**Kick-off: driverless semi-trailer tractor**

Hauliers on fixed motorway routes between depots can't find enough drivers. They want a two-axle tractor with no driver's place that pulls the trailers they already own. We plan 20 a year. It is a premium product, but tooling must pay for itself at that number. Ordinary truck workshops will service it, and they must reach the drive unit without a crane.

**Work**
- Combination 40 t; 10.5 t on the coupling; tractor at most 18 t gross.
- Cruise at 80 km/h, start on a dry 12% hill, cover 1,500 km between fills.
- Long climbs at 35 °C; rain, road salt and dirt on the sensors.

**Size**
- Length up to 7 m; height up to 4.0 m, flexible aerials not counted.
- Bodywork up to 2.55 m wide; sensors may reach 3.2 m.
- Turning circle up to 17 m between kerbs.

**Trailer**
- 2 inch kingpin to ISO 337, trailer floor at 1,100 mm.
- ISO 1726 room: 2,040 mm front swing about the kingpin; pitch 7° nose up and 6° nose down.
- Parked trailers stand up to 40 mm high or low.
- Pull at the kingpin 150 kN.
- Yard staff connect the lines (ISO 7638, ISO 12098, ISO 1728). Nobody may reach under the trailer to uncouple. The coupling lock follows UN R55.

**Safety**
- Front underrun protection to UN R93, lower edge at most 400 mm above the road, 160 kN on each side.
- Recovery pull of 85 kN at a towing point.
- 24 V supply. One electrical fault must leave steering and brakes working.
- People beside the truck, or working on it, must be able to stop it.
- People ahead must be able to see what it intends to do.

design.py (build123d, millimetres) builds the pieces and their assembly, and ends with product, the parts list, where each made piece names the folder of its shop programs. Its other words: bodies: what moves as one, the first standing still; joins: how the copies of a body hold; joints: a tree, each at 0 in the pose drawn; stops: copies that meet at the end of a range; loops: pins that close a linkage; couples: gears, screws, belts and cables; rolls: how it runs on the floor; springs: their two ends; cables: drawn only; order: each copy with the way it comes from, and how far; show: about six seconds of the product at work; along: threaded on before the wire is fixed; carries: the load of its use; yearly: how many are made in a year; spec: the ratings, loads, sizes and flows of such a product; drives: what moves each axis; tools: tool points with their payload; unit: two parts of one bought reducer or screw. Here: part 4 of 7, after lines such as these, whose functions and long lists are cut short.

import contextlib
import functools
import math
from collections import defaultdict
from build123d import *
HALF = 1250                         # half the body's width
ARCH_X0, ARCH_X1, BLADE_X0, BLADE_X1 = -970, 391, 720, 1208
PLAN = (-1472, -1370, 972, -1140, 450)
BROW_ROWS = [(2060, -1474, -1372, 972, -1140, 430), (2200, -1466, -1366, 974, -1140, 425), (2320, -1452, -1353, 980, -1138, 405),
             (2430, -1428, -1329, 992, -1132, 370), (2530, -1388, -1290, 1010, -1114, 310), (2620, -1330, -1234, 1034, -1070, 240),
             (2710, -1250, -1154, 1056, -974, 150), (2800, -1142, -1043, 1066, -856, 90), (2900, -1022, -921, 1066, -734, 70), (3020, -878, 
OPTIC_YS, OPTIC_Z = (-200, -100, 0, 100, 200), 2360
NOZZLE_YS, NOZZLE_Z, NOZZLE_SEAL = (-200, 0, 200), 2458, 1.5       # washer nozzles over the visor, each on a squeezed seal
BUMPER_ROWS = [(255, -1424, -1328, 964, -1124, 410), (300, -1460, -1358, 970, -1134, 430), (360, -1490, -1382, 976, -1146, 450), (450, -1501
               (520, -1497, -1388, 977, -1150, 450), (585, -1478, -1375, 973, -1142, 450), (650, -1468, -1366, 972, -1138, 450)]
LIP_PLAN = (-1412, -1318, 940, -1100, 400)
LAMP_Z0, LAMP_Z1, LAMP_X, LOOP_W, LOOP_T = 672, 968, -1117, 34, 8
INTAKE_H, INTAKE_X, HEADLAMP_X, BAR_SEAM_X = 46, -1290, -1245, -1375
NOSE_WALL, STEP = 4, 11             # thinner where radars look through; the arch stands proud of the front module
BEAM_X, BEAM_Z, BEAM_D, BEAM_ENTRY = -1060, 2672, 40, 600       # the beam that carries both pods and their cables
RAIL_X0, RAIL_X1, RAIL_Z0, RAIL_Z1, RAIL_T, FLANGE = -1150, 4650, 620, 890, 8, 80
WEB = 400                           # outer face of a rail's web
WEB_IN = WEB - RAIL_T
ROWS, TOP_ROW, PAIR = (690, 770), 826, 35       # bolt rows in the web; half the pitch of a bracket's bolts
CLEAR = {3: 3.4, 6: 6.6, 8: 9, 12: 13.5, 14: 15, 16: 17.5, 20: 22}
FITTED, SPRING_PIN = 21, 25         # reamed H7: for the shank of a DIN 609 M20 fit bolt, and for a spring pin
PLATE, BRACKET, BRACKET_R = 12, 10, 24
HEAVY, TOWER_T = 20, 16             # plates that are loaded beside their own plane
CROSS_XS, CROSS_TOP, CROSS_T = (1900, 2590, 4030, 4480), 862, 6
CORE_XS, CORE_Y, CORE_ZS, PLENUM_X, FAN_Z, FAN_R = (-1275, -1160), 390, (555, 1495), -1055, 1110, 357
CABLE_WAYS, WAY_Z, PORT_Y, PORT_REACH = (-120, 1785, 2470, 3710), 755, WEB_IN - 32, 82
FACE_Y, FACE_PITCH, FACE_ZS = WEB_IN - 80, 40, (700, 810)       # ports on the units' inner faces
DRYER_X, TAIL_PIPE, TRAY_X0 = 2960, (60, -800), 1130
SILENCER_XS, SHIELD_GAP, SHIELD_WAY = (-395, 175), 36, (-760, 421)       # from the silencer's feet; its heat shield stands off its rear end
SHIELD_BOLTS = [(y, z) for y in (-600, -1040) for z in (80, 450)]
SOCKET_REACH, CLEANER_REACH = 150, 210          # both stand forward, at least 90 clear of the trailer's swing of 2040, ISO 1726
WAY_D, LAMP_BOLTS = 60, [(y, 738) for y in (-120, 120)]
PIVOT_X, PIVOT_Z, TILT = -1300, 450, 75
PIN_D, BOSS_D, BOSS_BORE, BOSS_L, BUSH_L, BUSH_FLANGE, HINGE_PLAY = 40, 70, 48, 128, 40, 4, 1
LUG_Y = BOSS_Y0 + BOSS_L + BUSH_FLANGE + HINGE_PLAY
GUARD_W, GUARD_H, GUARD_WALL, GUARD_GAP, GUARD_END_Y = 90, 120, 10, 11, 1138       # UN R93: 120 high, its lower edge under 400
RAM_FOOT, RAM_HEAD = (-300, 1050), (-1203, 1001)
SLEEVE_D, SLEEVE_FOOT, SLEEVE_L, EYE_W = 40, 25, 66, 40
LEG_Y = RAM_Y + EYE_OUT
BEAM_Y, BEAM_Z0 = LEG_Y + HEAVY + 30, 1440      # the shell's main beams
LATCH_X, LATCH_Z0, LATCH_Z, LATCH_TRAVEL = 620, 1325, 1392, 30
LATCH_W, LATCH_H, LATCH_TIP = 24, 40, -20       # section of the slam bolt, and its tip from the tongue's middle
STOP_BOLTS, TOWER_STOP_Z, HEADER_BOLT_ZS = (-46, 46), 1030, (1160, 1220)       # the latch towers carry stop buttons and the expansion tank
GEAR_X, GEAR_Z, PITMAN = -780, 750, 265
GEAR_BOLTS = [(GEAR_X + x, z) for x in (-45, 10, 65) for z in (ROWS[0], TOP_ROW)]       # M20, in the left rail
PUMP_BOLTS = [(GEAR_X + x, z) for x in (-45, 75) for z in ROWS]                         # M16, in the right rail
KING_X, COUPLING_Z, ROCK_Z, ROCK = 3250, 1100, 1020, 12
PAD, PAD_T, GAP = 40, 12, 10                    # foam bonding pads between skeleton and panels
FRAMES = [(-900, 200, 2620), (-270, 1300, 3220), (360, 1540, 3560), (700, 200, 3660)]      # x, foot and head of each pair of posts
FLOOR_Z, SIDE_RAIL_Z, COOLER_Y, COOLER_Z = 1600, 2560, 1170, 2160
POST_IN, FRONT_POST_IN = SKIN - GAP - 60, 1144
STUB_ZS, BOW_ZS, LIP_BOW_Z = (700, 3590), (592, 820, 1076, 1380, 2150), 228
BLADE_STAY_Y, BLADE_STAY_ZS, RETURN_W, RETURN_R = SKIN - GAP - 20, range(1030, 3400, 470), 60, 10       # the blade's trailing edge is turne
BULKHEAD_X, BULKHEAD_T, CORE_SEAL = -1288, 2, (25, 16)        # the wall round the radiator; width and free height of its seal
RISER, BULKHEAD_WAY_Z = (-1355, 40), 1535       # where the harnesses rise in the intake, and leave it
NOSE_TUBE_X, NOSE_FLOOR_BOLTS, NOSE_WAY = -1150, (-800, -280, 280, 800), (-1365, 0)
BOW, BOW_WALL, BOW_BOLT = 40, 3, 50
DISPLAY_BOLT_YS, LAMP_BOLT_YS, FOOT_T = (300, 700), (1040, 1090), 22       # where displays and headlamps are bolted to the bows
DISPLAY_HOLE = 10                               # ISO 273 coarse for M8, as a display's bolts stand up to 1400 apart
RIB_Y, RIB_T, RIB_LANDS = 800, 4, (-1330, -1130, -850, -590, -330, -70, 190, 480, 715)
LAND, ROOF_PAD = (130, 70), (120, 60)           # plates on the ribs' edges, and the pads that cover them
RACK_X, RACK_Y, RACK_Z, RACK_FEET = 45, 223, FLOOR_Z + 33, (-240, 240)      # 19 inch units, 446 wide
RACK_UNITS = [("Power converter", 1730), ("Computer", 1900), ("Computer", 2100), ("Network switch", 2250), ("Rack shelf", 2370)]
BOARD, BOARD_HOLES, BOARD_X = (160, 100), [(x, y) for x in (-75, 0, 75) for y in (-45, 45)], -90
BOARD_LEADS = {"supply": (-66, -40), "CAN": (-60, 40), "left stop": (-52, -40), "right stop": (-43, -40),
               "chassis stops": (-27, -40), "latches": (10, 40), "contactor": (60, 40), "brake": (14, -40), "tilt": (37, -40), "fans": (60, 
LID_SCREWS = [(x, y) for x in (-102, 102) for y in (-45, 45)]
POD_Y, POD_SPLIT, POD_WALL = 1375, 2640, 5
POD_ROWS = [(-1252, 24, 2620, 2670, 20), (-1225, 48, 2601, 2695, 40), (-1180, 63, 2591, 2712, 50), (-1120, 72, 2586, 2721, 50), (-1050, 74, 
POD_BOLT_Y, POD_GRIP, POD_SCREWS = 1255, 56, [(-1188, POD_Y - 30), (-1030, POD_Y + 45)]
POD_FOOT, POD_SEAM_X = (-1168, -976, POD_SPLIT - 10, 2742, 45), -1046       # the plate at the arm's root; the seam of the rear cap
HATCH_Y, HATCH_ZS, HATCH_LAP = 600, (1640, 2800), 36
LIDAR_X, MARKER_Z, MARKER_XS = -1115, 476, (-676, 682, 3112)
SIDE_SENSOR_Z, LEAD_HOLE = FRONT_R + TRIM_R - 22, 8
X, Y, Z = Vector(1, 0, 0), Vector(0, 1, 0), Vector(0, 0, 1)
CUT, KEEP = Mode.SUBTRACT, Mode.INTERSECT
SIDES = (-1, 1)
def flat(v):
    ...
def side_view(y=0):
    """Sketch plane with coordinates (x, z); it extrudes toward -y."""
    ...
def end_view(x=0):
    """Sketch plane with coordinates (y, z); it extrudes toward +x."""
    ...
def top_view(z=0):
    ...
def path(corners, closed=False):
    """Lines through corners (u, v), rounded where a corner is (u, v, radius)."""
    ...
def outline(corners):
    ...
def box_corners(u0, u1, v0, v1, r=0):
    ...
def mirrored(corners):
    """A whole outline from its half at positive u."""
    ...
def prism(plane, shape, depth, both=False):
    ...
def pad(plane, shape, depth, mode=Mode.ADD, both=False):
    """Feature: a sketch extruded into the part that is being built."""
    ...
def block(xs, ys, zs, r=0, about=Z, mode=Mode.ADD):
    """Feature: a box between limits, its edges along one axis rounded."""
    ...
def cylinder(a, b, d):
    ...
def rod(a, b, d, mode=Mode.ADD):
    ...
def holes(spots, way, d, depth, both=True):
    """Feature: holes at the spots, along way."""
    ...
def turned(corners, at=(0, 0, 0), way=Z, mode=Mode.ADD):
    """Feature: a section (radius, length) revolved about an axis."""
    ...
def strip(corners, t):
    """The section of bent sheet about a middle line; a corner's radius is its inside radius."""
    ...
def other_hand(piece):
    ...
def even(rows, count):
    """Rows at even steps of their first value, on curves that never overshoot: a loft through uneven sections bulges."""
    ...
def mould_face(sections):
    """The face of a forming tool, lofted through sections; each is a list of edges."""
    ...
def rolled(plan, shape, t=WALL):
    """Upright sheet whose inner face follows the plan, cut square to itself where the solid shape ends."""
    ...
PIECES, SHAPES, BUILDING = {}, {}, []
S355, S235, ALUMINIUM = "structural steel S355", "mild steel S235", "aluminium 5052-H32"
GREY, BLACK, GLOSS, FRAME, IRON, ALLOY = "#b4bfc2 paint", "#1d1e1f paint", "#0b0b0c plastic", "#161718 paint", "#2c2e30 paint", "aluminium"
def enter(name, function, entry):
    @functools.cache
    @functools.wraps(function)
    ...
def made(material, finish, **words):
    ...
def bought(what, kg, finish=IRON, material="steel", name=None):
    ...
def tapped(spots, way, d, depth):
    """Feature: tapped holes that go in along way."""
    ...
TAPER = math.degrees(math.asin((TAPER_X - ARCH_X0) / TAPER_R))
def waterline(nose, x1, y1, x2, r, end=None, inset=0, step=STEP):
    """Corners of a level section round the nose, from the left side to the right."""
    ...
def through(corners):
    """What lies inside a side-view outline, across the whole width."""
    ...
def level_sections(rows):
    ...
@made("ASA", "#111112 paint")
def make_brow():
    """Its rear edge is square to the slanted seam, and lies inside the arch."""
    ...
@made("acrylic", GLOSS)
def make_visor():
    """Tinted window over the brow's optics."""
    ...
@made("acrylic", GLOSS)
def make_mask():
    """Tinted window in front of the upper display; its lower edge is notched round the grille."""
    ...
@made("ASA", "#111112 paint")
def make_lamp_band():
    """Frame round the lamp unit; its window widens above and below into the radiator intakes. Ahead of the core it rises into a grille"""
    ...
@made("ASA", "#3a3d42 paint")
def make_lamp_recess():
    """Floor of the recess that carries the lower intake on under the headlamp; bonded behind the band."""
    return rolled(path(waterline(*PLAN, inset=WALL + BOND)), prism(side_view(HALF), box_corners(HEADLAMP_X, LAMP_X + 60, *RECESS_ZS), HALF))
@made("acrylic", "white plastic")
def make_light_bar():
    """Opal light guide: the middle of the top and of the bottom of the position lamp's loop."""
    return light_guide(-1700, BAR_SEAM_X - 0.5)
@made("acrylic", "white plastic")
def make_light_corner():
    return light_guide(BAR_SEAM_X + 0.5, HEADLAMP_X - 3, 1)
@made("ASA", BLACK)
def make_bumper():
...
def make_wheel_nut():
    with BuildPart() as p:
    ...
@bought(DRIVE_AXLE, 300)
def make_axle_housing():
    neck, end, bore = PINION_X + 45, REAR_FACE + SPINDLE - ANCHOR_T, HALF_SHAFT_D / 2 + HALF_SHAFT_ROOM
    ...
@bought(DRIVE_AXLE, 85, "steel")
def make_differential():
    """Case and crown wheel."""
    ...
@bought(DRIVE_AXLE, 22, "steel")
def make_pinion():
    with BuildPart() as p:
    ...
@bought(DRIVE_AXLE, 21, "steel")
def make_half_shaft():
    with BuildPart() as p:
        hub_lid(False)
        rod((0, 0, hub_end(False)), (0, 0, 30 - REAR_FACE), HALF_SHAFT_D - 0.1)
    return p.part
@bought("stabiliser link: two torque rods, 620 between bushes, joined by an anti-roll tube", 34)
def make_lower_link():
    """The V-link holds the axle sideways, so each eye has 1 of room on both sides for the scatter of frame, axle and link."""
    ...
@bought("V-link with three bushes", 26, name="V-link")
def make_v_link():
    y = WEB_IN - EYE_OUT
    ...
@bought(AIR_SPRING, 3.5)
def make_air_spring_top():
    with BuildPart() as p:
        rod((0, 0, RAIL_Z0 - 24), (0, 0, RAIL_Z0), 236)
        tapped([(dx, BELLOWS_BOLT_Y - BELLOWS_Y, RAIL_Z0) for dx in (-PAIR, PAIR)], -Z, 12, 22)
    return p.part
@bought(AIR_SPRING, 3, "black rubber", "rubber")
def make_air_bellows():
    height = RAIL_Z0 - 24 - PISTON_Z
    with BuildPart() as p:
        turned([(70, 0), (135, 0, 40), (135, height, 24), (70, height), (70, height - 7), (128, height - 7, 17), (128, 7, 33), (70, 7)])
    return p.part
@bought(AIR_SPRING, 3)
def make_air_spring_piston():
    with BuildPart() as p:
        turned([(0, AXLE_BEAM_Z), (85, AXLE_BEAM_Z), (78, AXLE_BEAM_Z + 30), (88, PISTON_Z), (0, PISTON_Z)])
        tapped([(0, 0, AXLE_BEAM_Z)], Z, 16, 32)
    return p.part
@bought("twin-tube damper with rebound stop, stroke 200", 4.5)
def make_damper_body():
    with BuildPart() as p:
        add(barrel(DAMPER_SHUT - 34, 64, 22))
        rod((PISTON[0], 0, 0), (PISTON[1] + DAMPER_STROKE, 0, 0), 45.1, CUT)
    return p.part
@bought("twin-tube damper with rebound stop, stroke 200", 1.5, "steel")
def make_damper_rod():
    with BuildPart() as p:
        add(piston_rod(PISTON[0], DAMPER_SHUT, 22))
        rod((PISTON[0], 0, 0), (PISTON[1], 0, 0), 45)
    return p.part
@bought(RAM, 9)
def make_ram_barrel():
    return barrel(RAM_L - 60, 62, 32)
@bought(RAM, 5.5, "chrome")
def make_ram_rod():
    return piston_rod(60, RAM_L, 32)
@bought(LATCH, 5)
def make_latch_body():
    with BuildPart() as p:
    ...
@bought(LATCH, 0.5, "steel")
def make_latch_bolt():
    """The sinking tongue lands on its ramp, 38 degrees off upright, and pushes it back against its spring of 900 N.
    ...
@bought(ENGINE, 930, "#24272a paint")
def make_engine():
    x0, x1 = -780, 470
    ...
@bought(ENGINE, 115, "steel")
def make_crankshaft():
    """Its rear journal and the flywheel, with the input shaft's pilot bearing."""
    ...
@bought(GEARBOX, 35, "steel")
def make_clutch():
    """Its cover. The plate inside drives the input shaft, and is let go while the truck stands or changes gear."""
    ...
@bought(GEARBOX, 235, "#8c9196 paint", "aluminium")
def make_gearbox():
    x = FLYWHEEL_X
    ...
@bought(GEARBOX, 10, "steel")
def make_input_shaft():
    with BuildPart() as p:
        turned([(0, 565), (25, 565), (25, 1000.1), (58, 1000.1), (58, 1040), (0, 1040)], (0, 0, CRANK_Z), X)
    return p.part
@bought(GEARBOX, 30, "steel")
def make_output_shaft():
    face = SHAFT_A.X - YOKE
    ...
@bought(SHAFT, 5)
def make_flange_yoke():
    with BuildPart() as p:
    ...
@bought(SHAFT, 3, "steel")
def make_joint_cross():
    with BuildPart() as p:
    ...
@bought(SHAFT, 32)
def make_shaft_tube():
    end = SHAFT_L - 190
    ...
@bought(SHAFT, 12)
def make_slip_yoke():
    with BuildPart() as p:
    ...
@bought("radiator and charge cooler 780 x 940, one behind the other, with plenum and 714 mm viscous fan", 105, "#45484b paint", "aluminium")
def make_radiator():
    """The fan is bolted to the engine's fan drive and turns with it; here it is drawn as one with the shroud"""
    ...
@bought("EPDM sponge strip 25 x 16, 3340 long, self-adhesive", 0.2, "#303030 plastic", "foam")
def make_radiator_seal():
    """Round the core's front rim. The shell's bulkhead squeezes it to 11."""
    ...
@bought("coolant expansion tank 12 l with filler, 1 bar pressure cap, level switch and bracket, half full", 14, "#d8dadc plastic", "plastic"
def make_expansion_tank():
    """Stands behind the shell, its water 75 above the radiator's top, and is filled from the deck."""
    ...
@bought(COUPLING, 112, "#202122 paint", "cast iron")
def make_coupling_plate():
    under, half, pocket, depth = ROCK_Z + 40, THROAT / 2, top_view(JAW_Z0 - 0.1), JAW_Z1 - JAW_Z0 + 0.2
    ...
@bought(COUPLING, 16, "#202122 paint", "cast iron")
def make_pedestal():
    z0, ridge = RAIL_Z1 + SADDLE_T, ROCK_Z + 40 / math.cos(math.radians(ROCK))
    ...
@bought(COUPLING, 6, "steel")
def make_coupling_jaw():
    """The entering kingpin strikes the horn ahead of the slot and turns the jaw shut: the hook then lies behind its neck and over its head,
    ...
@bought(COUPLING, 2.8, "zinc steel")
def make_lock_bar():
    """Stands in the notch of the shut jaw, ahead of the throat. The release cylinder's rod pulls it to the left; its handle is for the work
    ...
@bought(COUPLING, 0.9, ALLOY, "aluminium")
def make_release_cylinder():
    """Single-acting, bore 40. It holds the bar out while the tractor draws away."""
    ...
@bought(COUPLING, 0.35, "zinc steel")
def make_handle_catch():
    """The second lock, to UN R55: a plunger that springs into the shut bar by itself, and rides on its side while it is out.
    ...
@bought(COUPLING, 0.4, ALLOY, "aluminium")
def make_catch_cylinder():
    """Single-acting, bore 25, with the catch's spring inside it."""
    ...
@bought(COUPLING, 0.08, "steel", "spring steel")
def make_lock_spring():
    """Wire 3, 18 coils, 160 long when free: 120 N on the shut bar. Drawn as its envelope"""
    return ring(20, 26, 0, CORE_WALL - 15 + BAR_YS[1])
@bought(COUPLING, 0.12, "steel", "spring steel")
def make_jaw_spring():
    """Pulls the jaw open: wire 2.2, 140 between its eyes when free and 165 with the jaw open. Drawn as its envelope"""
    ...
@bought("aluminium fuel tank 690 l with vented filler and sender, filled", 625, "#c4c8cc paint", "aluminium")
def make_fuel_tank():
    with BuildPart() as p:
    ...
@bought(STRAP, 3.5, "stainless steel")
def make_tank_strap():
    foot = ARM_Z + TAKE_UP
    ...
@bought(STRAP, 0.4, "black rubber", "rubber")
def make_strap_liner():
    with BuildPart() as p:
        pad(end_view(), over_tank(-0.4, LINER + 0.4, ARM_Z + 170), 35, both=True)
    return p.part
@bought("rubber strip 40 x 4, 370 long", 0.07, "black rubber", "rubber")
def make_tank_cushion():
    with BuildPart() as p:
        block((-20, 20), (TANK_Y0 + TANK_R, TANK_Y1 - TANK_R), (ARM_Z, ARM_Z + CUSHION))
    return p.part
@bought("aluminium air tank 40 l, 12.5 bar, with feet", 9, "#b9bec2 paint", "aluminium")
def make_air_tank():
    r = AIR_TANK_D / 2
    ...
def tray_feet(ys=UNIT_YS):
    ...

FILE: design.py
@bought("insulated exhaust silencer with particle filter, SCR catalyst, tail pipe and four stand-offs", 125, "stainless steel", name="After-treatment")
def make_after_treatment():
    with BuildPart() as p:
        block(SILENCER_XS, (-535, -1105), (0, 530), 70, X)
        for x in range(SILENCER_XS[0] + 50, SILENCER_XS[1] - 50, 110):
            block((x, x + 30), (-527, -1113), (60, 538), 70, X)
        for spot in SHIELD_BOLTS:
            rod((SILENCER_XS[1], *spot), (SILENCER_XS[1] + SHIELD_GAP, *spot), 18)
        tapped([(SILENCER_XS[1] + SHIELD_GAP, *spot) for spot in SHIELD_BOLTS], -X, 8, 18)
        turned(box_corners(52, 55, -90, 1), (*TAIL_PIPE, 0))
        tray_feet()
    return p.part


@bought("lithium iron phosphate starter battery 24 V 200 Ah, size 8D, with protection circuit, heater, terminal fuse and hold-down frame", 48, "#26282a plastic", "plastic")
def make_battery():
    with BuildPart() as p:
        block((-136, 136), (-540, -1058), (0, 222), 10)
        for x in (-80, 80):
            rod((x, -585, 222), (x, -585, 242), 20)
        tray_feet()
    return p.part


@bought("urea tank 60 l with dosing pump, full", 75, "#d8dadc plastic", "plastic")
def make_urea_tank():
    with BuildPart() as p:
        block((-120, 120), (-535, -1105), (0, 480), 40, X)
        rod((0, -1030, 480), (0, -1030, 545), 76)
        tray_feet()
    return p.part


@bought("air dryer with pressure governor and four-circuit protection valve", 9)
def make_air_dryer():
    with BuildPart() as p:
        block((-50, 70), (-720, -880), (0, 120), 15)
        turned([(0, 120), (52, 120), (52, 300, 20), (0, 300)], (10, -800, 0))
        tray_feet((750, 850))
    return p.part


def rail_box(depth, ports, on_face=()):
    """A unit inside the rail, with plugs or air ports at its ends; on_face: more of them on its inner face, by column and row."""
    with BuildPart() as p:
        block((18 - PORT_REACH, PORT_REACH - 18), (WEB_IN - depth, WEB_IN), (665, 835), 12, Y)
        for z in ports:
            rod((-PORT_REACH, PORT_Y, z), (PORT_REACH, PORT_Y, z), 26)
        for column, row in on_face:
            rod((column * FACE_PITCH, WEB_IN - depth, FACE_ZS[row]), (column * FACE_PITCH, FACE_Y, FACE_ZS[row]), 22)
        tapped([(0, WEB_IN, z) for z in ROWS], -Y, 12, 25)
    return p.part


@bought("electronic brake controller 24 V", 1.5, ALLOY, "aluminium")
def make_brake_controller():
    return rail_box(50, (700, 745, 810))


@bought("two-channel brake pressure modulator 24 V with backup port, and parking valve with its own inlet and two outlets", 4.5, ALLOY, "aluminium")
def make_brake_modulator():
    return rail_box(66, (700, 750, 780, 810), [(column, row) for column in SIDES for row in (0, 1)])


@bought("ride height and coupling valve block 24 V with height sensor, one inlet and six outlets", 3, ALLOY, "aluminium")
def make_height_valve():
    return rail_box(56, (700, 755, 810), [(-1, 1), (0, 1), (1, 1), (1, 0)])


@bought("power distribution box 24 V 300 A with fuses, branch isolator, 100 A drive contactor and 20 A isolating charger", 4, "black plastic", "plastic")
def make_power_box():
    return rail_box(70, (700, 741, 769, 810), [(-1, 1), (0, 1), (1, 1)])


@bought("tilt power pack 24 V 800 W, relief valve 200 bar, with relay and hand pump", 12)
def make_tilt_pump():
    with BuildPart() as p:
        block((GEAR_X - 65, GEAR_X + 95), (WEB, WEB + 115), (668, 795), 12, Y)
        rod((GEAR_X + 95, WEB + 70, 732), (GEAR_X + 250, WEB + 70, 732), 88)
        tapped([(x, WEB, z) for x, z in PUMP_BOLTS], Y, 16, 30)
    return p.part


def cranked_post(top):
    """Side view of a post that steps forward under the trailer's floor, clear of its swing."""
    x, z = -SOCKET_REACH, COUPLING_Z - 60
    return [(-20, 665), (20, 665), (20, z), (x + 20, z), (x + 20, top), (x - 20, top), (x - 20, z - 50), (-20, z - 50)]


@bought("trailer connection post: ISO 7638 and ISO 12098 sockets, two ISO 1728 air couplings", 7)
def make_trailer_sockets():
    with BuildPart() as p:
        pad(side_view(-WEB), cranked_post(1250), 40)
        block((-SOCKET_REACH - 20, 20 - SOCKET_REACH), (-120, -WEB - 40), (1150, 1250))
        for y in (160, 230, 300, 365):
            rod((20 - SOCKET_REACH, -y, 1200), (40 - SOCKET_REACH, -y, 1200), 52)
        tapped([(0, -WEB, z) for z in ROWS], -Y, 12, 25)
    return p.part


@bought("air cleaner with bracket", 26, "black plastic", "plastic")
def make_air_cleaner():
    with BuildPart() as p:
        pad(side_view(WEB + 40), cranked_post(1200), 40)
        turned([(0, -90), (165, -90, 25), (165, WEB + 20, 25), (0, WEB + 20)], (-CLEANER_REACH, 0, 1180), Y)
        tapped([(0, WEB, z) for z in ROWS], Y, 12, 25)
    return p.part


@bought("77 GHz radar 24 V 8 W", 0.5, "black plastic", "plastic")
def make_radar():
    with BuildPart() as p:
        block((-68, 68), (-42, 42), (0, 30), 8)
        holes([(side * BOW_BOLT, 0, 15) for side in SIDES], Y, CLEAR[8], 50)
    return p.part


@bought("LED rear lamp 24 V 12 W", 2, "#c8322a plastic", "plastic")
def make_rear_lamp():
    with BuildPart() as p:
        pad(side_view(), [(4630, 716), (4672, 716, 10), (4692, 760, 30), (4680, 864, 16), (4630, 864)], 268, both=True)
        block((4668, 4700), (-200, 200), (760, 825), 12, X, CUT)
        pad(end_view(4650), outline(box_corners(-270, 270, 710, 870)) - outline(box_corners(-266, 266, 718, 862)), 3, CUT)       # between housing and lens
        tapped([(4630, *spot) for spot in LAMP_BOLTS], X, 8, 16)
    return p.part


@bought("LED side marker lamp, amber, 24 V 1 W", 0.04, "#ffa200 plastic", "plastic")
def make_marker_lamp():
    with BuildPart() as p:
        block((-10, 10), (-60, 60), (0, 9), 8)
    return p.part


# ================================================================ shell skeleton
def on_plan(y, plan=PLAN, **words):
    """Point and outward normal at y of the nose's inner face, or of a line inside it."""
    edge, low, high = next(e for e in path(waterline(*plan, **words)) if (e @ 0).Y <= y <= (e @ 1).Y), 0, 1
    while high - low > 1e-8:
        t = (low + high) / 2
        low, high = (t, high) if (edge @ t).Y < y else (low, t)
    return edge @ t, Z.cross(edge % t)


def bow_line(plan=PLAN, step=STEP):
    """Middle line of a bow: it follows the plan inside the panels, and its ends meet the front posts."""
    return path(waterline(*plan, end=FRAMES[0][0] - 30 - (GAP + BOW) * math.sin(math.radians(TAPER)), inset=GAP + BOW / 2, step=step))


def lip_bow_line():
    return bow_line(LIP_PLAN, step=0)


GUARD_Z, *GUARD_PLAN = BUMPER_ROWS[3]
RADAR_X = GUARD_PLAN[0] + GUARD_GAP + GUARD_W / 2 + 10


def guard_line():
    """Its last bends turn its ends straight back, so that they butt flat on the front posts."""
    (x, y, r), *nose = waterline(*GUARD_PLAN, inset=GUARD_GAP + GUARD_W / 2)[1:-1]
    x += (nose[0][0] - x) * (-GUARD_END_Y - y) / (nose[0][1] - y)
    end = FRAMES[0][0] - 30
    return path([(end, -GUARD_END_Y), (x, -GUARD_END_Y, r), *nose[:-1], (x, GUARD_END_Y, r), (end, GUARD_END_Y)])


def bow_spots(ys, z=0):
    """On a nose bow's middle line, behind the skin at each y."""
    return [spot - normal * (GAP + BOW / 2) + Z * z for spot, normal in map(on_plan, ys)]


def paired(*ys):
    return [side * y for y in ys for side in SIDES]


def bow_bolts():
    nose = bow_line()[len(bow_line()) // 2]
    return [nose @ (0.5 + side * BOW_BOLT / nose.length) for side in SIDES]


def bent_tube(edges, w, h, wall):
    """Feature: a rectangular tube along a level line."""
    line = Wire(edges)
    with BuildSketch(Plane(line @ 0, x_dir=Z, z_dir=line % 0)) as section:
        RectangleRounded(h, w, wall)
        Rectangle(h - 2 * wall, w - 2 * wall, mode=CUT)
    sweep(section.sketch, line)


@made(S235, FRAME)
def make_nose_bow():
    with BuildPart() as p:
        bent_tube(bow_line(), BOW, BOW, BOW_WALL)
        holes([*bow_bolts(), *bow_spots(paired(*LAMP_BOLT_YS))], Z, CLEAR[8], 30)
        holes(bow_spots(paired(*DISPLAY_BOLT_YS)), Z, DISPLAY_HOLE, 30)
    return p.part


@made(S235, FRAME)
def make_lip_bow():
    with BuildPart() as p:
        bent_tube(lip_bow_line(), BOW, BOW, BOW_WALL)
    return p.part


RADAR_HOLES = [Vector(RADAR_X, y, -GUARD_H / 2) for y in paired(BOW_BOLT)]


@made(S355, FRAME, threads=[{"male": False, "d": 8, "pitch": 1.25, "from": [*spot], "to": [*(spot + Z * GUARD_WALL)]} for spot in RADAR_HOLES])
def make_underrun_beam():
    """Runs round the whole nose inside the bumper and tips with it. It bears on the hinge legs at the height of the pins, which take its load into the frame."""
    with BuildPart() as p:
        bent_tube(guard_line(), GUARD_W, GUARD_H, GUARD_WALL)
        holes(RADAR_HOLES, Z, 8, 2 * GUARD_WALL)
    return p.part


@made(S355, FRAME)
def make_hinge_leg():
    top, front = BEAM_Z0 + 85, on_plan(LEG_Y + HEAVY, GUARD_PLAN, inset=GUARD_GAP + GUARD_W)[0].X + 0.02
    with BuildPart() as p:
        add(plate([(front, PIVOT_Z - 66, 10), (PIVOT_X + 70, PIVOT_Z - 66, 60), (PIVOT_X + 80, 760, 200), (-1140, 980), (-820, BEAM_Z0), (-820, top, 15), (-1345, top, 15),
                   (front, GUARD_Z + GUARD_H / 2 + 10)], {BOSS_D + 0.4: [(PIVOT_X, PIVOT_Z)], 20: [RAM_HEAD]}, HEAVY))
        pad(side_view(HEAVY), [(-1275, 1090, 30), (-1160, 1090, 30), (-945, 1400, 25), (-1275, 1400, 30)], HEAVY, CUT)
    return p.part


@made(S355, FRAME)
def make_latch_tongue():
    """It sinks 26 degrees off upright, so its foot is longer to the rear and always meets the bolt's ramp."""
    w, h = LATCH_W / 2 + 3, LATCH_H / 2 + 2
    with BuildPart() as p:
        add(plate([(-34, LATCH_Z - h - 18, 12), (58, LATCH_Z - h - 18, 8), (58, BEAM_Z0), (-40, BEAM_Z0)], {}))
        pad(side_view(PLATE), box_corners(-w, w, LATCH_Z - h, LATCH_Z + h, 2), PLATE, CUT)
    return p.part


def nose_width(x, inset):
    """Half the width at x of a line inside the nose's inner face."""
    return max(spot.Y for edge in path(waterline(*PLAN, inset=inset)) for spot in edge.find_intersection_points(Axis((x, 0, 0), Y)))


INTAKE_Z, HINGE_YS = GUARD_Z + GUARD_H / 2, (WEB - 6, LUG_Y + PLATE + 42)       # top of the underrun beam; what the frame's hinge needs


@made(S235, FRAME)
def make_bulkhead():
    """Walls the intakes off from the engine bay, from skin to skin, so that the fan draws only outside air. It tips away from the radiator with the shell."""
    skin, bow, rim = nose_width(BULKHEAD_X, 4), nose_width(BULKHEAD_X, GAP + BOW), CORE_SEAL[0]
    notches = [corner for z in BOW_ZS[:4] for low, high in [(z - BOW / 2 - 0.1, z + BOW / 2 + 0.1 + (FOOT_T + 2) * (z == BOW_ZS[1]))]
               for corner in ((skin, low), (bow, low), (bow, high), (skin, high))]
    y0, y1, z0, z1 = LEG_Y, BEAM_Y + 30.1, BEAM_Z0 - 0.1, BEAM_Z0 + 100.1
    leg = [(y0, INTAKE_Z), (y0, z1), (y1, z1, 8), (y1, z0, 8), (y0 + HEAVY + 0.2, z0), (y0 + HEAVY + 0.2, 690), (HINGE_YS[1], 690, 10), (HINGE_YS[1], INTAKE_Z)]
    horn = [(HINGE_YS[0], INTAKE_Z), (HINGE_YS[0], 635, 10), (WEB + HEAVY + 6, 635, 10), (WEB + HEAVY + 6, INTAKE_Z)]
    with BuildPart() as p:
        with BuildSketch(end_view(BULKHEAD_X)):
            add(outline(mirrored([*horn, *leg, (skin, INTAKE_Z), *notches, (skin, FLOOR_Z)])))
            add(outline(box_corners(rim - CORE_Y, CORE_Y - rim, CORE_ZS[0] + rim, CORE_ZS[1] - rim, 10)), mode=CUT)
            with Locations([(y, BULKHEAD_WAY_Z) for y in paired(RISER[1])]):
                Circle(WAY_D / 2, mode=CUT)
        extrude(amount=BULKHEAD_T)
    return p.part


@made(S235, FRAME)
def make_intake_floor():
    """Shuts the intake below, from the underrun beam to the bulkhead."""
    zs = (INTAKE_Z, INTAKE_Z + BULKHEAD_T)
    with BuildPart() as p:
        pad(top_view(INTAKE_Z), waterline(*GUARD_PLAN, inset=GUARD_GAP + 22), BULKHEAD_T)
        block((-1600, BULKHEAD_X), (-HALF, HALF), zs, mode=KEEP)
        for side in SIDES:
            block((PIVOT_X - 80, PIVOT_X + 40), [side * y for y in HINGE_YS], zs, 10, mode=CUT)
        holes([(RISER[0], y, INTAKE_Z) for y in paired(RISER[1])], Z, WAY_D, 5)
    return p.part

@functools.cache
def rib_lands(y):
    """For each land on the rib at y: the panel above it, its middle on the rib's edge and its slope in the side view, and the panel's normal."""
    moulds = {"Brow-1": mould_face(level_sections(BROW_ROWS)), "Roof-1": mould_face(roof_sections()), "Fairing top-1": mould_face(fairing_sections())}
    lands = []
    for x in RIB_LANDS[not y:]:
        panel = list(moulds)[(x > ARCH_X0) + (x > ARCH_X1)]
        spot, normal = moulds[panel].find_intersection_points(Axis((x, y, 0), Z))[0]
        normal *= math.copysign(1, normal.Z)
        up = Vector(normal.X, normal.Z)
        lands.append((panel, Vector(spot.X, spot.Z) - up * ((PAD_T - 0.5 + RIB_T + tilted(normal)) / up.length ** 2), up.normalized(), normal))
    return lands


def tilted(normal):
    """How far a land stands off the middle of the rib's edge, as it rests on one corner of it."""
    return abs(normal.Y) * RIB_T / 2


COLLAR_BOLTS = [(BEAM_X + dx, BEAM_Z) for dx in (-42, 42)]


def rib(y, nose, bores):
    """Stands on the four top cross tubes; nose is its outline ahead of them."""
    under = [*(spot for x, _, z in FRAMES for spot in ((x - 60, z), (x + 40, z))), (RIB_LANDS[-1] + LAND[0] / 2, 3790)]
    over = [flat(spot + up.cross(Z) * way * LAND[0] / 2) for _, spot, up, _ in rib_lands(y)[::-1] for way in (1, -1)]
    return plate([*nose, *under, *over], {120: [(-720, 2925), (-480, 3170)], 90: [(-900, 2770), (-100, 3440)], **bores}, RIB_T)


@made(S235, FRAME)
def make_roof_rib():
    seat = BOW_ZS[-1] + BOW / 2
    return rib(RIB_Y + RIB_T / 2, [(-1372, 2340), (-1385, seat), (-1330, seat), (-1260, 2450, 150)], {BEAM_D + 0.4: [(BEAM_X, BEAM_Z)], 8: COLLAR_BOLTS, 80: [(-1180, 2590)]})


@made(S235, FRAME)
def make_middle_rib():
    return rib(0, [(-1160, FRAMES[0][2], 20)], {BEAM_D + 10: [(BEAM_X, BEAM_Z)]})


@made(S235, FRAME)
def make_rib_land():
    """Welded on a rib's edge, so that a roof pad is bonded over its whole face."""
    with BuildPart() as p:
        block((-LAND[0] / 2, LAND[0] / 2), (-LAND[1] / 2, LAND[1] / 2), (0, RIB_T), 5)
    return p.part


@bought("flanged clamp collar, bore 40", 0.45, "blackened steel")
def make_beam_collar():
    with BuildPart() as p:
        block((-55, 55), (-30, 30), (0, 14), 20)
        rod((0, 0, 0), (0, 0, 32), 60)
        holes([(0, 0, 0)], Z, BEAM_D, 40)
        tapped([(x - BEAM_X, 0, 0) for x, _ in COLLAR_BOLTS], Z, 8, 14)
    return p.part


HARNESS_HOLES, WASHER_AT, FILLER_Z = [(-780, side * 400) for side in SIDES], (560, -850), 215
STOP_WAY = (1020, 1920)             # where the stop buttons' leads pass the rear wall
STOP_AT = Vector(1120, BLADE_STAY_Y - 54, BLADE_STAY_ZS[1] - 30)


@made(S355, FRAME)
def make_button_plate():
    """Beside a blade stay: the stop button is hit round the blade's trailing edge from beside the truck."""
    with BuildPart() as p:
        block((-CROSS_T, 0), (-34, 34), (-60, 60), 8, X)
        holes([(0, 0, z) for z in STOP_BOLTS], X, CLEAR[8], 10)
    return p.part


@made(ALUMINIUM, ALLOY)
def make_floor():
    with BuildPart() as p:
        block((FRAMES[0][0] - 30, FRAMES[3][0] + 28), (6 - FRONT_POST_IN, FRONT_POST_IN - 6), (0, 3), 10)
        holes([(*spot, 0) for spot in HARNESS_HOLES], Z, WAY_D, 5)
        holes([(RACK_X + x, side * (RACK_Y + 35), 0) for x in RACK_FEET for side in SIDES] + [(WASHER_AT[0], WASHER_AT[1] + y, 0) for y in (-120, 120)], Z, CLEAR[8], 5)
    return p.part


@made(ALUMINIUM, ALLOY)
def make_nose_floor():
    """Shuts the computers' bay off from the radiator and the road."""
    with BuildPart() as p:
        pad(top_view(), waterline(*PLAN, end=FRAMES[0][0] - 40, inset=GAP + BOW + 10), 3)
        holes([(NOSE_TUBE_X, y, 0) for y in NOSE_FLOOR_BOLTS], Z, CLEAR[8], 5)
        holes([(*NOSE_WAY, 0)], Z, WAY_D, 5)
    return p.part


def hatch_bolts():
    y, z0, z1 = HATCH_Y + HATCH_LAP / 2, HATCH_ZS[0] - HATCH_LAP / 2, HATCH_ZS[1] + HATCH_LAP / 2
    return [(side * u, z) for side in SIDES for u, zs in ((y, (z0, (z0 + z1) / 2, z1)), (y / 3, (z0, z1))) for z in zs]


@made(ALUMINIUM, BLACK)
def make_service_hatch():
    """The rack and the coolers are reached through here."""
    with BuildPart() as p:
        block((2, 4), (-HATCH_Y - HATCH_LAP, HATCH_Y + HATCH_LAP), (HATCH_ZS[0] - HATCH_LAP, HATCH_ZS[1] + HATCH_LAP), 20, X)
        holes([(0, *spot) for spot in hatch_bolts()], X, CLEAR[6], 5)
    return p.part


@made(ALUMINIUM, BLACK)
def make_rear_wall():
    half = POST_IN + 52
    with BuildPart() as p:
        with BuildSketch(Plane.YZ):
            add(outline(box_corners(-half, half, FLOOR_Z - 60, FRAMES[3][2], 10)))
            add(outline(box_corners(-HATCH_Y, HATCH_Y, *HATCH_ZS, 30)), mode=CUT)
            with Locations([(side * half, STUB_ZS[1]) for side in SIDES]):
                RectangleRounded(128, 84, 8, mode=CUT)      # round the stays
            with Locations([(side * half, z) for side in SIDES for z in BLADE_STAY_ZS[2:]]):
                RectangleRounded(80, 56, 8, mode=CUT)
            with Locations(hatch_bolts()):
                Circle(8.7 / 2, mode=CUT)
            with Locations((0, 3100)), GridLocations(420, 50, 3, 8):
                SlotOverall(360, 24, mode=CUT)      # the coolers' air leaves here
            with Locations((WASHER_AT[1], FLOOR_Z + 3 + FILLER_Z)):
                Circle(37, mode=CUT)      # the washer's filler
            with Locations([(side * STOP_WAY[0], STOP_WAY[1]) for side in SIDES]):
                Circle(8, mode=CUT)
        extrude(amount=2)
    return p.part


# ================================================================ computers, displays and sensors
RACK_BOLTS = (-200, 200)


@made(ALUMINIUM, ALLOY)
def make_rack_side():
    y, top = RACK_Y + 1.5, RACK_UNITS[-1][1] + 90
    with BuildPart() as p:
        pad(end_view(), strip([(y + 55, RACK_Z + 1.5), (y, RACK_Z + 1.5, 4), (y, top, 4), (y + 30, top)], 3), 275, both=True)
        across([(x, z) for x in RACK_BOLTS for _, z in RACK_UNITS], 8, y)
        holes([(x, RACK_Y + 35, RACK_Z) for x in RACK_FEET], Z, CLEAR[8], 10)
        block((-130, 130), (RACK_Y, RACK_Y + 3), (1800, 2300), 30, Y, CUT)
    return p.part


SHELF_Z = -28


@made(ALUMINIUM, ALLOY)
def make_rack_shelf():
    y = RACK_Y - 1
    with BuildPart() as p:
        pad(end_view(), strip([(-y, 20), (-y, SHELF_Z - 1, 2), (y, SHELF_Z - 1, 2), (y, 20)], 2), 240, both=True)
        for side in SIDES:
            across([(x, 0) for x in RACK_BOLTS], 8, side * y)
        holes([(BOARD_X + x, v, SHELF_Z) for x, v in BOARD_HOLES], Z, 4.2, 5)
        holes([(BOARD_X + x, v, SHELF_Z) for x, v in LID_SCREWS], Z, CLEAR[6], 5)
        holes([(130, v, SHELF_Z) for v in (-50, 50)], Z, CLEAR[8], 5)
    return p.part


@made("FR4", "green")
def make_safety_board():
    with BuildPart() as p:
        block((-BOARD[0] / 2, BOARD[0] / 2), (-BOARD[1] / 2, BOARD[1] / 2), (0, 1.6))
        holes([(*spot, 0) for spot in BOARD_HOLES], Z, 3.2, 5)
    return p.part


@bought("die-cast cover 220 x 130 x 60, IP67, with gasket, vent membrane and sealed cable entries", 0.7, ALLOY, "aluminium")
def make_board_cover():
    with BuildPart() as p:
        block((-110, 110), (-65, 65), (0, 60), 10)
        block((-92, 92), (-61, 61), (0, 56), 6, mode=CUT)
        holes([(*spot, 60) for spot in BOARD_LEADS.values()], Z, 8.2, 10)
        tapped([(*spot, 0) for spot in LID_SCREWS], Z, 6, 16)
    return p.part


def rack_unit(units, plugs):
    """A sealed case with sealed plugs at its front and cooling fins at its rear."""
    half = units * 22
    with BuildPart() as p:
        block((-250, 250), (-RACK_Y, RACK_Y), (-half, half))
        for k in range(plugs):
            rod((-250, (k - (plugs - 1) / 2) * 50, 0), (-268, (k - (plugs - 1) / 2) * 50, 0), 24)
        for y in range(-180, 181, 30):
            block((244, 250), (y - 8, y + 8), (10 - half, half - 10), mode=CUT)
        for side in SIDES:
            tapped([(x, side * RACK_Y, 0) for x in RACK_BOLTS], Y * -side, 8, 18)
    return p.part


@bought("liquid-cooled driving computer 4U, IP67, 24 V 1100 W", 32, "#30343a paint", "aluminium")
def make_computer():
    return rack_unit(4, 8)


@bought("isolating power converter 2U, IP67, two branches 24 V 100 A, fused outputs and fan relay", 16, ALLOY, "aluminium")
def make_power_converter():
    return rack_unit(2, 4)


@bought("Ethernet switch with dual CAN gateway, modems and fused sensor and lamp outputs 1U, IP67, 24 V 60 W", 5, "#30343a paint", "aluminium")
def make_network_switch():
    return rack_unit(1, 8)


@bought("satellite and inertial navigation unit, IP67, 24 V 10 W", 1.4, "#b03028 paint", "aluminium")
def make_navigation_unit():
    with BuildPart() as p:
        block((-60, 60), (-75, 75), (0, 60), 10)
        tapped([(0, y, 0) for y in (-50, 50)], Z, 8, 18)
    return p.part


@bought("liquid cooler with pump and three fans 24 V 240 W", 17, "#26282a paint", "aluminium")
def make_cooler():
    with BuildPart() as p:
        block((-120, 120), (-75, 25), (0, 810), 8, Y)
        for z in (145, 405, 665):
            turned(box_corners(40, 108, -76, -55), (0, 0, z), Y, CUT)
        tapped([(x, 0, 0) for x in (-60, 60)], Z, 12, 28)
    return p.part


@bought("optics washer tank 25 l with 24 V pump and valves, full", 29, "#d8dadc plastic", "plastic")
def make_washer_tank():
    with BuildPart() as p:
        block((-130, 130), (-200, 200), (0, 260), 35)
        turned([(0, 120), (28, 120), (28, 180), (35, 180), (35, 200, 4), (0, 200)], (0, 0, FILLER_Z), X)       # filled from outside, through the rear wall
        tapped([(0, y, 0) for y in (-120, 120)], Z, 8, 18)
    return p.part


@bought("heated fan-jet washer nozzle 24 V 5 W", 0.01, "black plastic", "plastic")
def make_washer_nozzle():
    with BuildPart() as p:
        turned([(0, -20), (3.5, -20), (3.5, NOZZLE_SEAL), (11, NOZZLE_SEAL), (11, 9, 6), (0, 9)])
    return p.part


@bought("acrylic foam tape ring 8 x 22 x 2, adhesive on both sides", 0.001, "#303030 plastic", "foam")
def make_nozzle_seal():
    return ring(LEAD_HOLE, 22, NOZZLE_SEAL - 2, NOZZLE_SEAL)


@bought("emergency stop button in a sealed box, two break contacts 24 V 4 A", 0.3, "#c8322a plastic", "plastic")
def make_stop_button():
    with BuildPart() as p:
        block((0, 50), (-32, 32), (-58, 58), 8, X)
        turned([(0, 50), (12, 50), (12, 62), (20, 62), (20, 76, 8), (0, 76)], way=X)
        tapped([(0, 0, z) for z in STOP_BOLTS], X, 8, 18)
    return p.part


DISPLAY_ZS, LAMP_SEAT = (BOW_ZS[3] + BOW / 2, BOW_ZS[4] - BOW / 2 - 30), BOW_ZS[1] + BOW / 2


@bought("curved LED display 1500 x 700, IP65, 24 V 700 W", 42, GLOSS, "aluminium")
def make_upper_display():
    """Stands bolted on one bow; two rubber mounts hold its top to the next."""
    foot, head = DISPLAY_ZS
    with BuildPart() as p:
        add(rolled(path(waterline(*PLAN, inset=GAP + BOW)), prism(top_view(foot), box_corners(-1600, -1200, -750, 750), head - foot), 44))
        tapped(bow_spots(paired(*DISPLAY_BOLT_YS), foot), Z, 8, 18)
        tapped(bow_spots(paired(DISPLAY_BOLT_YS[1]), head), -Z, 8, 22)
    return p.part


def lamp_face(shape, side=None):
    """A lamp's or display's front, flush with the light bars; side: if given, only the right end of the nose."""
    return rolled(path(waterline(*PLAN)), shape & prism(top_view(), box_corners(-2000, 0, 0, 2000), 2000) if side else shape, LOOP_T)


@bought("curved LED display 2200 x 228, 24 V 250 W", 14, GLOSS, "plastic")
def make_lower_display():
    with BuildPart() as p:
        add(lamp_face(through(box_corners(-1700, HEADLAMP_X - 3, LAMP_Z0 + LOOP_W, LAMP_Z1 - LOOP_W))))
        for spot, normal in map(on_plan, paired(*DISPLAY_BOLT_YS)):       # feet
            pad(Plane(spot + Z * LAMP_SEAT, x_dir=normal), box_corners(-GAP - BOW + 4, 2, -20, 20), FOOT_T)
        tapped(bow_spots(paired(*DISPLAY_BOLT_YS), LAMP_SEAT), Z, 8, 18)
    return p.part


LAMP_MID, HEADLAMP_Y, PROJECTOR_XS = (LAMP_Z0 + LAMP_Z1) / 2, 1108, (-1228, -1145)


def headlamp(side):
    """Both projectors look straight ahead through the swept lens. Its foot is bolted on a bow."""
    front, back = PROJECTOR_XS
    corner = lambda y, inset: flat(on_plan(y)[0] - on_plan(y)[1] * inset)
    with BuildPart() as p:
        add(lamp_face(through(box_corners(HEADLAMP_X, LAMP_X - LOOP_W - 3, LAMP_Z0 + LOOP_W, LAMP_Z1 - LOOP_W)), 1))
        for dz in range(-36, 37, 18):       # ribs between the projectors
            add(rolled(path(waterline(*PLAN)), prism(side_view(HALF), box_corners(front + 8, back - 35, LAMP_MID + dz - 4, LAMP_MID + dz + 4), HALF), LOOP_T + 2))
        for dz in (-76, 76):
            turned([(0, front - 12), (12, front - 10), (20, front - 4), (24, front), (24, back), (0, back)], (0, HEADLAMP_Y, LAMP_MID + dz), X)
        first = LAMP_BOLT_YS[0] - 16
        pad(top_view(LAMP_SEAT), [corner(1125, -3), corner(1095, -3), corner(1090, 6), corner(first, 6), corner(first, 46), corner(1125, 46)], FOOT_T)
        if side < 0:
            mirror(about=Plane.XZ, mode=Mode.REPLACE)
        tapped(bow_spots([side * y for y in LAMP_BOLT_YS], LAMP_SEAT), Z, 8, 18)
    return p.part


@bought("right LED headlamp with two projectors and motor aiming, 24 V 60 W", 3, "#3a3d42 plastic", "plastic")
def make_headlamp_right():
    return headlamp(1)


@bought("left LED headlamp with two projectors and motor aiming, 24 V 60 W", 3, "#3a3d42 plastic", "plastic")
def make_headlamp_left():
    return headlamp(-1)


@bought("LED position lamp, bracket-shaped, 24 V 8 W, lighting the bars from their ends", 0.6, "white plastic", "plastic")
def make_position_lamp():
    with BuildPart() as p:
        add(lamp_face(through(box_corners(HEADLAMP_X, LAMP_X, LAMP_Z0, LAMP_Z1)) - through(box_corners(-1700, LAMP_X - LOOP_W, LAMP_Z0 + LOOP_W, LAMP_Z1 - LOOP_W)), 1))
    return p.part


@bought("long-range lidar with three cameras, 24 V 45 W", 4.5, "black plastic", "aluminium")
def make_front_sensor_head():
    with BuildPart() as p:
        z = OPTIC_Z - BOW_ZS[-1] - BOW / 2
        block((-9, 110), (-90, 90), (0, 24), 10)
        block((50, 110), (-90, 90), (0, z))
        block((28, 140), (-250, 250), (z - 42, z + 42), 15, X)
        for y in OPTIC_YS:
            rod((28, y, z), (16, y, z), 36)
        tapped([(0, side * BOW_BOLT, 0) for side in SIDES], Z, 8, 18)
    return p.part


def pod_body(inset):
    rows = even(POD_ROWS, 9)
    ends = [rows[0][0] + 1.6 * inset, *(r[0] for r in rows[1:-1]), rows[-1][0] - inset]
    return Solid.make_loft([(end_view(x) * outline(box_corners(POD_Y - w + inset, POD_Y + w - inset, z0 + inset, z1 - inset, r - inset))).outer_wire()
                            for x, (_, w, z0, z1, r) in zip(ends, rows)])


def pod_bosses():
    """Feature: two pillars for the screws that hold the halves together."""
    add([cylinder((*spot, 2500), (*spot, 2800), 16) & pod_body(POD_WALL / 2) for spot in POD_SCREWS])


def pod_seam():
    """Feature: the groove that sets off the pod's rear cap."""
    add(prism(end_view(POD_SEAM_X), box_corners(POD_Y - 30, POD_Y + 100, 2500, 2800), 3) - pod_body(1.2), mode=CUT)


POD_CAMERA_Z, POD_REAR_Z, LIDAR_SEAT = 2612, 2676, 2592
KERB_X, KERB_SEAT = -1000, 2583      # a small camera looks down from the rear cap


@made("PA12", "#2a2c2f paint")
def make_pod_top_right():
    """Upper shell with the faired arm, which slides onto the sensor beam and is held by a cross bolt."""
    brow = Solid.make_loft([Wire([*edges, Edge.make_line(edges[-1] @ 1, edges[0] @ 0)]) for edges in level_sections(BROW_ROWS)])
    with BuildPart() as p:
        for y, chord, height in ((1085, 182, 76), (POD_Y - 20, 140, 62)):
            with BuildSketch(side_view(y)), Locations((BEAM_X - 8, BEAM_Z + 6)):
                Ellipse(chord / 2, height / 2)
        loft()
        add(prism(side_view(POD_Y), box_corners(*POD_FOOT), 300) & Pos(Y=18) * brow)
        add(Pos(Y=10) * brow, mode=CUT)
        add(pod_body(0))
        add(pod_body(POD_WALL), mode=CUT)
        pod_seam()
        rod((BEAM_X, 1000, BEAM_Z), (BEAM_X, POD_Y - 30, BEAM_Z), BEAM_D + 0.4, CUT)
        rod((POD_ROWS[-1][0] - 20, POD_Y, POD_REAR_Z), (POD_ROWS[-1][0] + 1, POD_Y, POD_REAR_Z), 36.3, CUT)
        pod_bosses()
        holes([(*spot, POD_SPLIT) for spot in POD_SCREWS], Z, 3.2, 15)
        holes([(BEAM_X, POD_BOLT_Y, BEAM_Z)], X, CLEAR[8], POD_GRIP)
        for end in SIDES:
            holes([(BEAM_X + end * POD_GRIP / 2, POD_BOLT_Y, BEAM_Z)], X * end, 21, 100, both=False)
        split(bisect_by=top_view(POD_SPLIT))
    return p.part


@made("PA12", GLOSS)
def make_pod_bottom_right():
    with BuildPart() as p:
        add(pod_body(0))
        add(pod_body(POD_WALL), mode=CUT)
        pod_seam()
        rod((LIDAR_X, POD_Y, LIDAR_SEAT - 12), (LIDAR_X, POD_Y, LIDAR_SEAT + 10), 104)
        rod((POD_ROWS[0][0], POD_Y, POD_CAMERA_Z), (POD_ROWS[0][0] + 70, POD_Y, POD_CAMERA_Z), 46)
        rod((KERB_X, POD_Y, KERB_SEAT), (KERB_X, POD_Y, KERB_SEAT + 14), 30)
        holes([(KERB_X, POD_Y, KERB_SEAT)], Z, 20.3, 20)
        holes([(LIDAR_X, POD_Y, LIDAR_SEAT)], Z, 90.3, 25)
        holes([(POD_ROWS[0][0], POD_Y, POD_CAMERA_Z)], X, 36.3, 70)
        pod_bosses()
        holes([(*spot, POD_SPLIT) for spot in POD_SCREWS], Z, 4.6, 15)
        holes([(*spot, POD_SPLIT - 8) for spot in POD_SCREWS], -Z, 9.5, 80, both=False)
        split(bisect_by=top_view(POD_SPLIT), keep=Keep.BOTTOM)
    return p.part


@made("PA12", "#2a2c2f paint")
def make_pod_top_left():
    return other_hand(make_pod_top_right())


@made("PA12", GLOSS)
def make_pod_bottom_left():
    return other_hand(make_pod_bottom_right())


@bought("hemispherical lidar with washer arm, 24 V 18 W", 0.8, "#14141e plastic", "aluminium")
def make_pod_lidar():
    with BuildPart() as p:
        turned([(0, -40), (45, -40), (45, 0), (50, 0), (50, 6), (42, 6), (42, 42, 34), (0, 42)])
        pad(side_view(), strip([(46, 3), (72, 3, 3), (34, 48)], 6), 6, both=True)
    return p.part


@bought("sealed kerb camera 2 megapixel, 12 V 2 W over its coaxial cable", 0.04, "black plastic", "aluminium")
def make_kerb_camera():
    with BuildPart() as p:
        turned([(0, -20), (10, -20), (10, 0), (13, 0), (13, 16), (9, 32, 7), (0, 32)])
    return p.part


@bought("sealed camera 8 megapixel with washer nozzle, 12 V 3 W over its coaxial cable", 0.12, "black plastic", "aluminium")
def make_camera():
    with BuildPart() as p:
        turned([(0, -40), (18, -40), (18, 0), (22, 0), (22, 14), (15, 18), (0, 21)])
    return p.part


@bought("rubber-jacketed rod antenna for mobile networks", 0.35, "black rubber", "rubber")
def make_antenna():
    with BuildPart() as p:
        turned([(0, -18), (8, -18), (8, 0), (26, 0), (24, 10), (11, 18), (9, 70), (14, 76), (13, 218, 10), (0, 218)])
    return p.part


@bought("satellite navigation antenna, low profile", 0.3, "#dfe3e5 plastic", "plastic")
def make_navigation_antenna():
    with BuildPart() as p:
        pad(side_view(), [(-60, 0), (55, 0), (52, 30, 8), (-40, 16, 20)], 45, both=True)
        block((-60, 55), (-45, 45), (0, 40), 25, mode=KEEP)
    return p.part


@bought("number plate holder 520 x 112", 0.3, "black plastic", "plastic")
def make_plate_holder():
    with BuildPart() as p:
        block((-5, 0), (-265, 265), (-62, 62), 8, X)
        block((-5, -3), (-260, 260), (-56, 56), 4, X, CUT)
    return p.part


@bought("ultrasonic side sensor 24 V", 0.15, "black plastic", "plastic")
def make_side_sensor():
    with BuildPart() as p:
        block((-68, 68), (-13, 13), (0, 10), 10)
    return p.part


# ================================================================ placing and order of assembly
PLACES, BODIES, JOINS, STEPS, ON = defaultdict(list), defaultdict(list), [], [[]], ["frame"]
BOLT_LENGTHS = (12, 16, 20, 25, 30, 40, 45, 50, 55, 60, 65, 70, 80, 90, 100, 110, 120, 130, 140, 150)
HERE, OUT_OF_RAIL = Location(), 80


def at(origin, z=Z, x=None):
    return Plane(origin, x_dir=x, z_dir=z).location


def handed(side, x=0):
    """A bracket drawn for the right, on either side."""
    return Pos(X=x) * Rot(Z=90 - 90 * side)


def turned_over(side, z):
    """A piece drawn for the right, turned about its middle height for the left."""
    return Pos(Z=z) * Rot(X=90 - 90 * side) * Pos(Z=-z)


def shifted(side, y, t=PLATE, x=0, z=0):
    """A flat piece on either side, its inner face at y."""
    return Pos(x, y if side > 0 else -y - t, z)


def hand(side):
    return "right" if side > 0 else "left"


def place(name, spot=HERE, body=None, **joins):
    """Adds a copy; joins name, by kind, the copies that it is joined to."""
    PLACES[name].append(spot)
    copy = f"{name}-{len(PLACES[name])}"
    BODIES[body or ON[-1]].append(copy)
    JOINS.extend([copy, other, kind] for kind, others in joins.items() for other in ([others] if isinstance(others, str) else others))
    return copy


def put(copies, way=None, travel=0, then=(), **words):
    """A step. Seen from its place, it leaves along way, and then by further moves."""
    if way:
        words.update({"path": [[*move] for move in (way * travel, *then)]} if then else {"from": [*way], "travel": travel})
    STEPS[-1].append({"put": copies, **words})
    return copies


def fit(name, spot=HERE, way=None, travel=0, then=(), **words):
    return put([place(name, spot, **words)], way, travel, then)[0]


@contextlib.contextmanager
def group(name, way=None, travel=0, body=None, **words):
    """What is built aside and then goes in as one."""
    STEPS.append([])
    ON.append(body or ON[-1])
    yield
    steps = STEPS.pop()
    ON.pop()
    STEPS[-1].append({"group": name, "steps": steps})
    put([f"@{name}"], way, travel, **words)

def nuts(d, spots, way, body=None, then=(), travel=None):
    name = f"Nut M{d}"
    if name not in PIECES:
        bought(f"self-locking hexagon nut M{d}, class 10, to ISO 7040", d ** 3 * 9e-6, "zinc steel", name=name)(lambda: lock_nut(d))
    put([place(name, at(spot, way), body) for spot in spots], way, travel or 1.7 * d, then)


def bolt(d, grip, nut, fitted):
    """Name and length of the bolt for a grip. A fit bolt's shank ends just inside the last plate."""
    if fitted:
        length = 5 * (grip // 5) + 30
        name, what, sizes = f"Fit bolt M20x{length}", f"hexagon fit bolt DIN 609 M20 x {length}, class 10.9", (FITTED - 0.01, length, 30.5)
    else:
        length = next(n for n in BOLT_LENGTHS if n >= grip + (HEXAGONS[d][2] + 0.42 * d if nut else 1.1 * d))
        name, what, sizes = f"Bolt M{d}x{length}", f"hexagon bolt ISO 4014 M20 x {length}, class 10.9", (20, length, 46 if length <= 125 else 52)
    if name not in PIECES and (fitted or d == 20 and length >= 100):
        bought(what, 0.07 + length / 400, "zinc steel", name=name)(lambda: shank_bolt(*sizes))
    elif name not in PIECES:
        enter(name, lambda: hex_bolt(d, length), {"bought": f"ISO4017 M{d}x{length}"})
    return name, length


def bolts(d, spots, way, grip, nut=True, body=None, then=(), nuts_then=(), fitted=False):
    """Bolts whose heads bear at the spots; without a nut they go into tapped holes."""
    name, length = bolt(d, grip, nut, fitted)
    put([place(name, at(spot, -way), body) for spot in spots], -way, length + 2, then)
    if nut:
        nuts(d, [Vector(spot) + way * grip for spot in spots], way, body, nuts_then, length - grip + 1)


def web_bolts(side, spots, outside=0, inside=0, d=16, nut=True, **ways):
    """Through a rail's web from outside, and through what lies on it."""
    bolts(d, [(x, side * (WEB + outside), z) for x, z in spots], Y * -side, outside + RAIL_T + inside, nut, **ways)


def unit_on_web(side, spots, d=16, deeper=0, **ways):
    """From inside the rail into a unit that hangs outside; deeper: more thread, for a cast iron housing."""
    bolts(d, [(x, side * WEB_IN, z) for x, z in spots], Y * side, RAIL_T + deeper, False, **ways)


def sleeve_bolt(foot, way, grip=0, body=None, **ways):
    """Washer and bolt on a pivot sleeve; with no grip the bolt goes into a tapped hole."""
    fit("Large washer", at(foot + way * SLEEVE_L, way), way, 10, body=body)
    bolts(20, [foot + way * (SLEEVE_L + 4)], -way, SLEEVE_L + 4 + grip, bool(grip), body, **ways)


def strut(a, b):
    """A link, damper or ram along x, from a toward b, its eyes along y."""
    return at(a, (Vector(b) - Vector(a)).cross(Y), Vector(b) - Vector(a))


def pads(carrier, spots):
    """Bonding pads on a carrier, each at a (point, normal)."""
    return [fit("Bonding pad", at(spot, normal, normal.cross(Y if abs(normal.Y) < 0.01 else Z)), normal, 15, glue=carrier) for spot, normal in spots]


# ---------------------------------------------------------------- frame
def build_rail(side):
    """A rail with all that is bolted to it alone."""
    with group(f"{hand(side)} rail", Y if side > 0 else None, 120):
        rail = fit(f"Rail {hand(side)}")
        put([place("Grommet", at((x, side * WEB, WAY_Z), Y * -side), press=rail) for x in CABLE_WAYS], Y * side, 15)
        build_brackets(side)
        if side < 0:
            fit("Steering gear", HERE, -Y, 30)
            unit_on_web(side, GEAR_BOLTS, 20, deeper=10)
        else:
            fit("Tilt pump", HERE, Y, 30)
            unit_on_web(side, PUMP_BOLTS)
        build_stays(side)
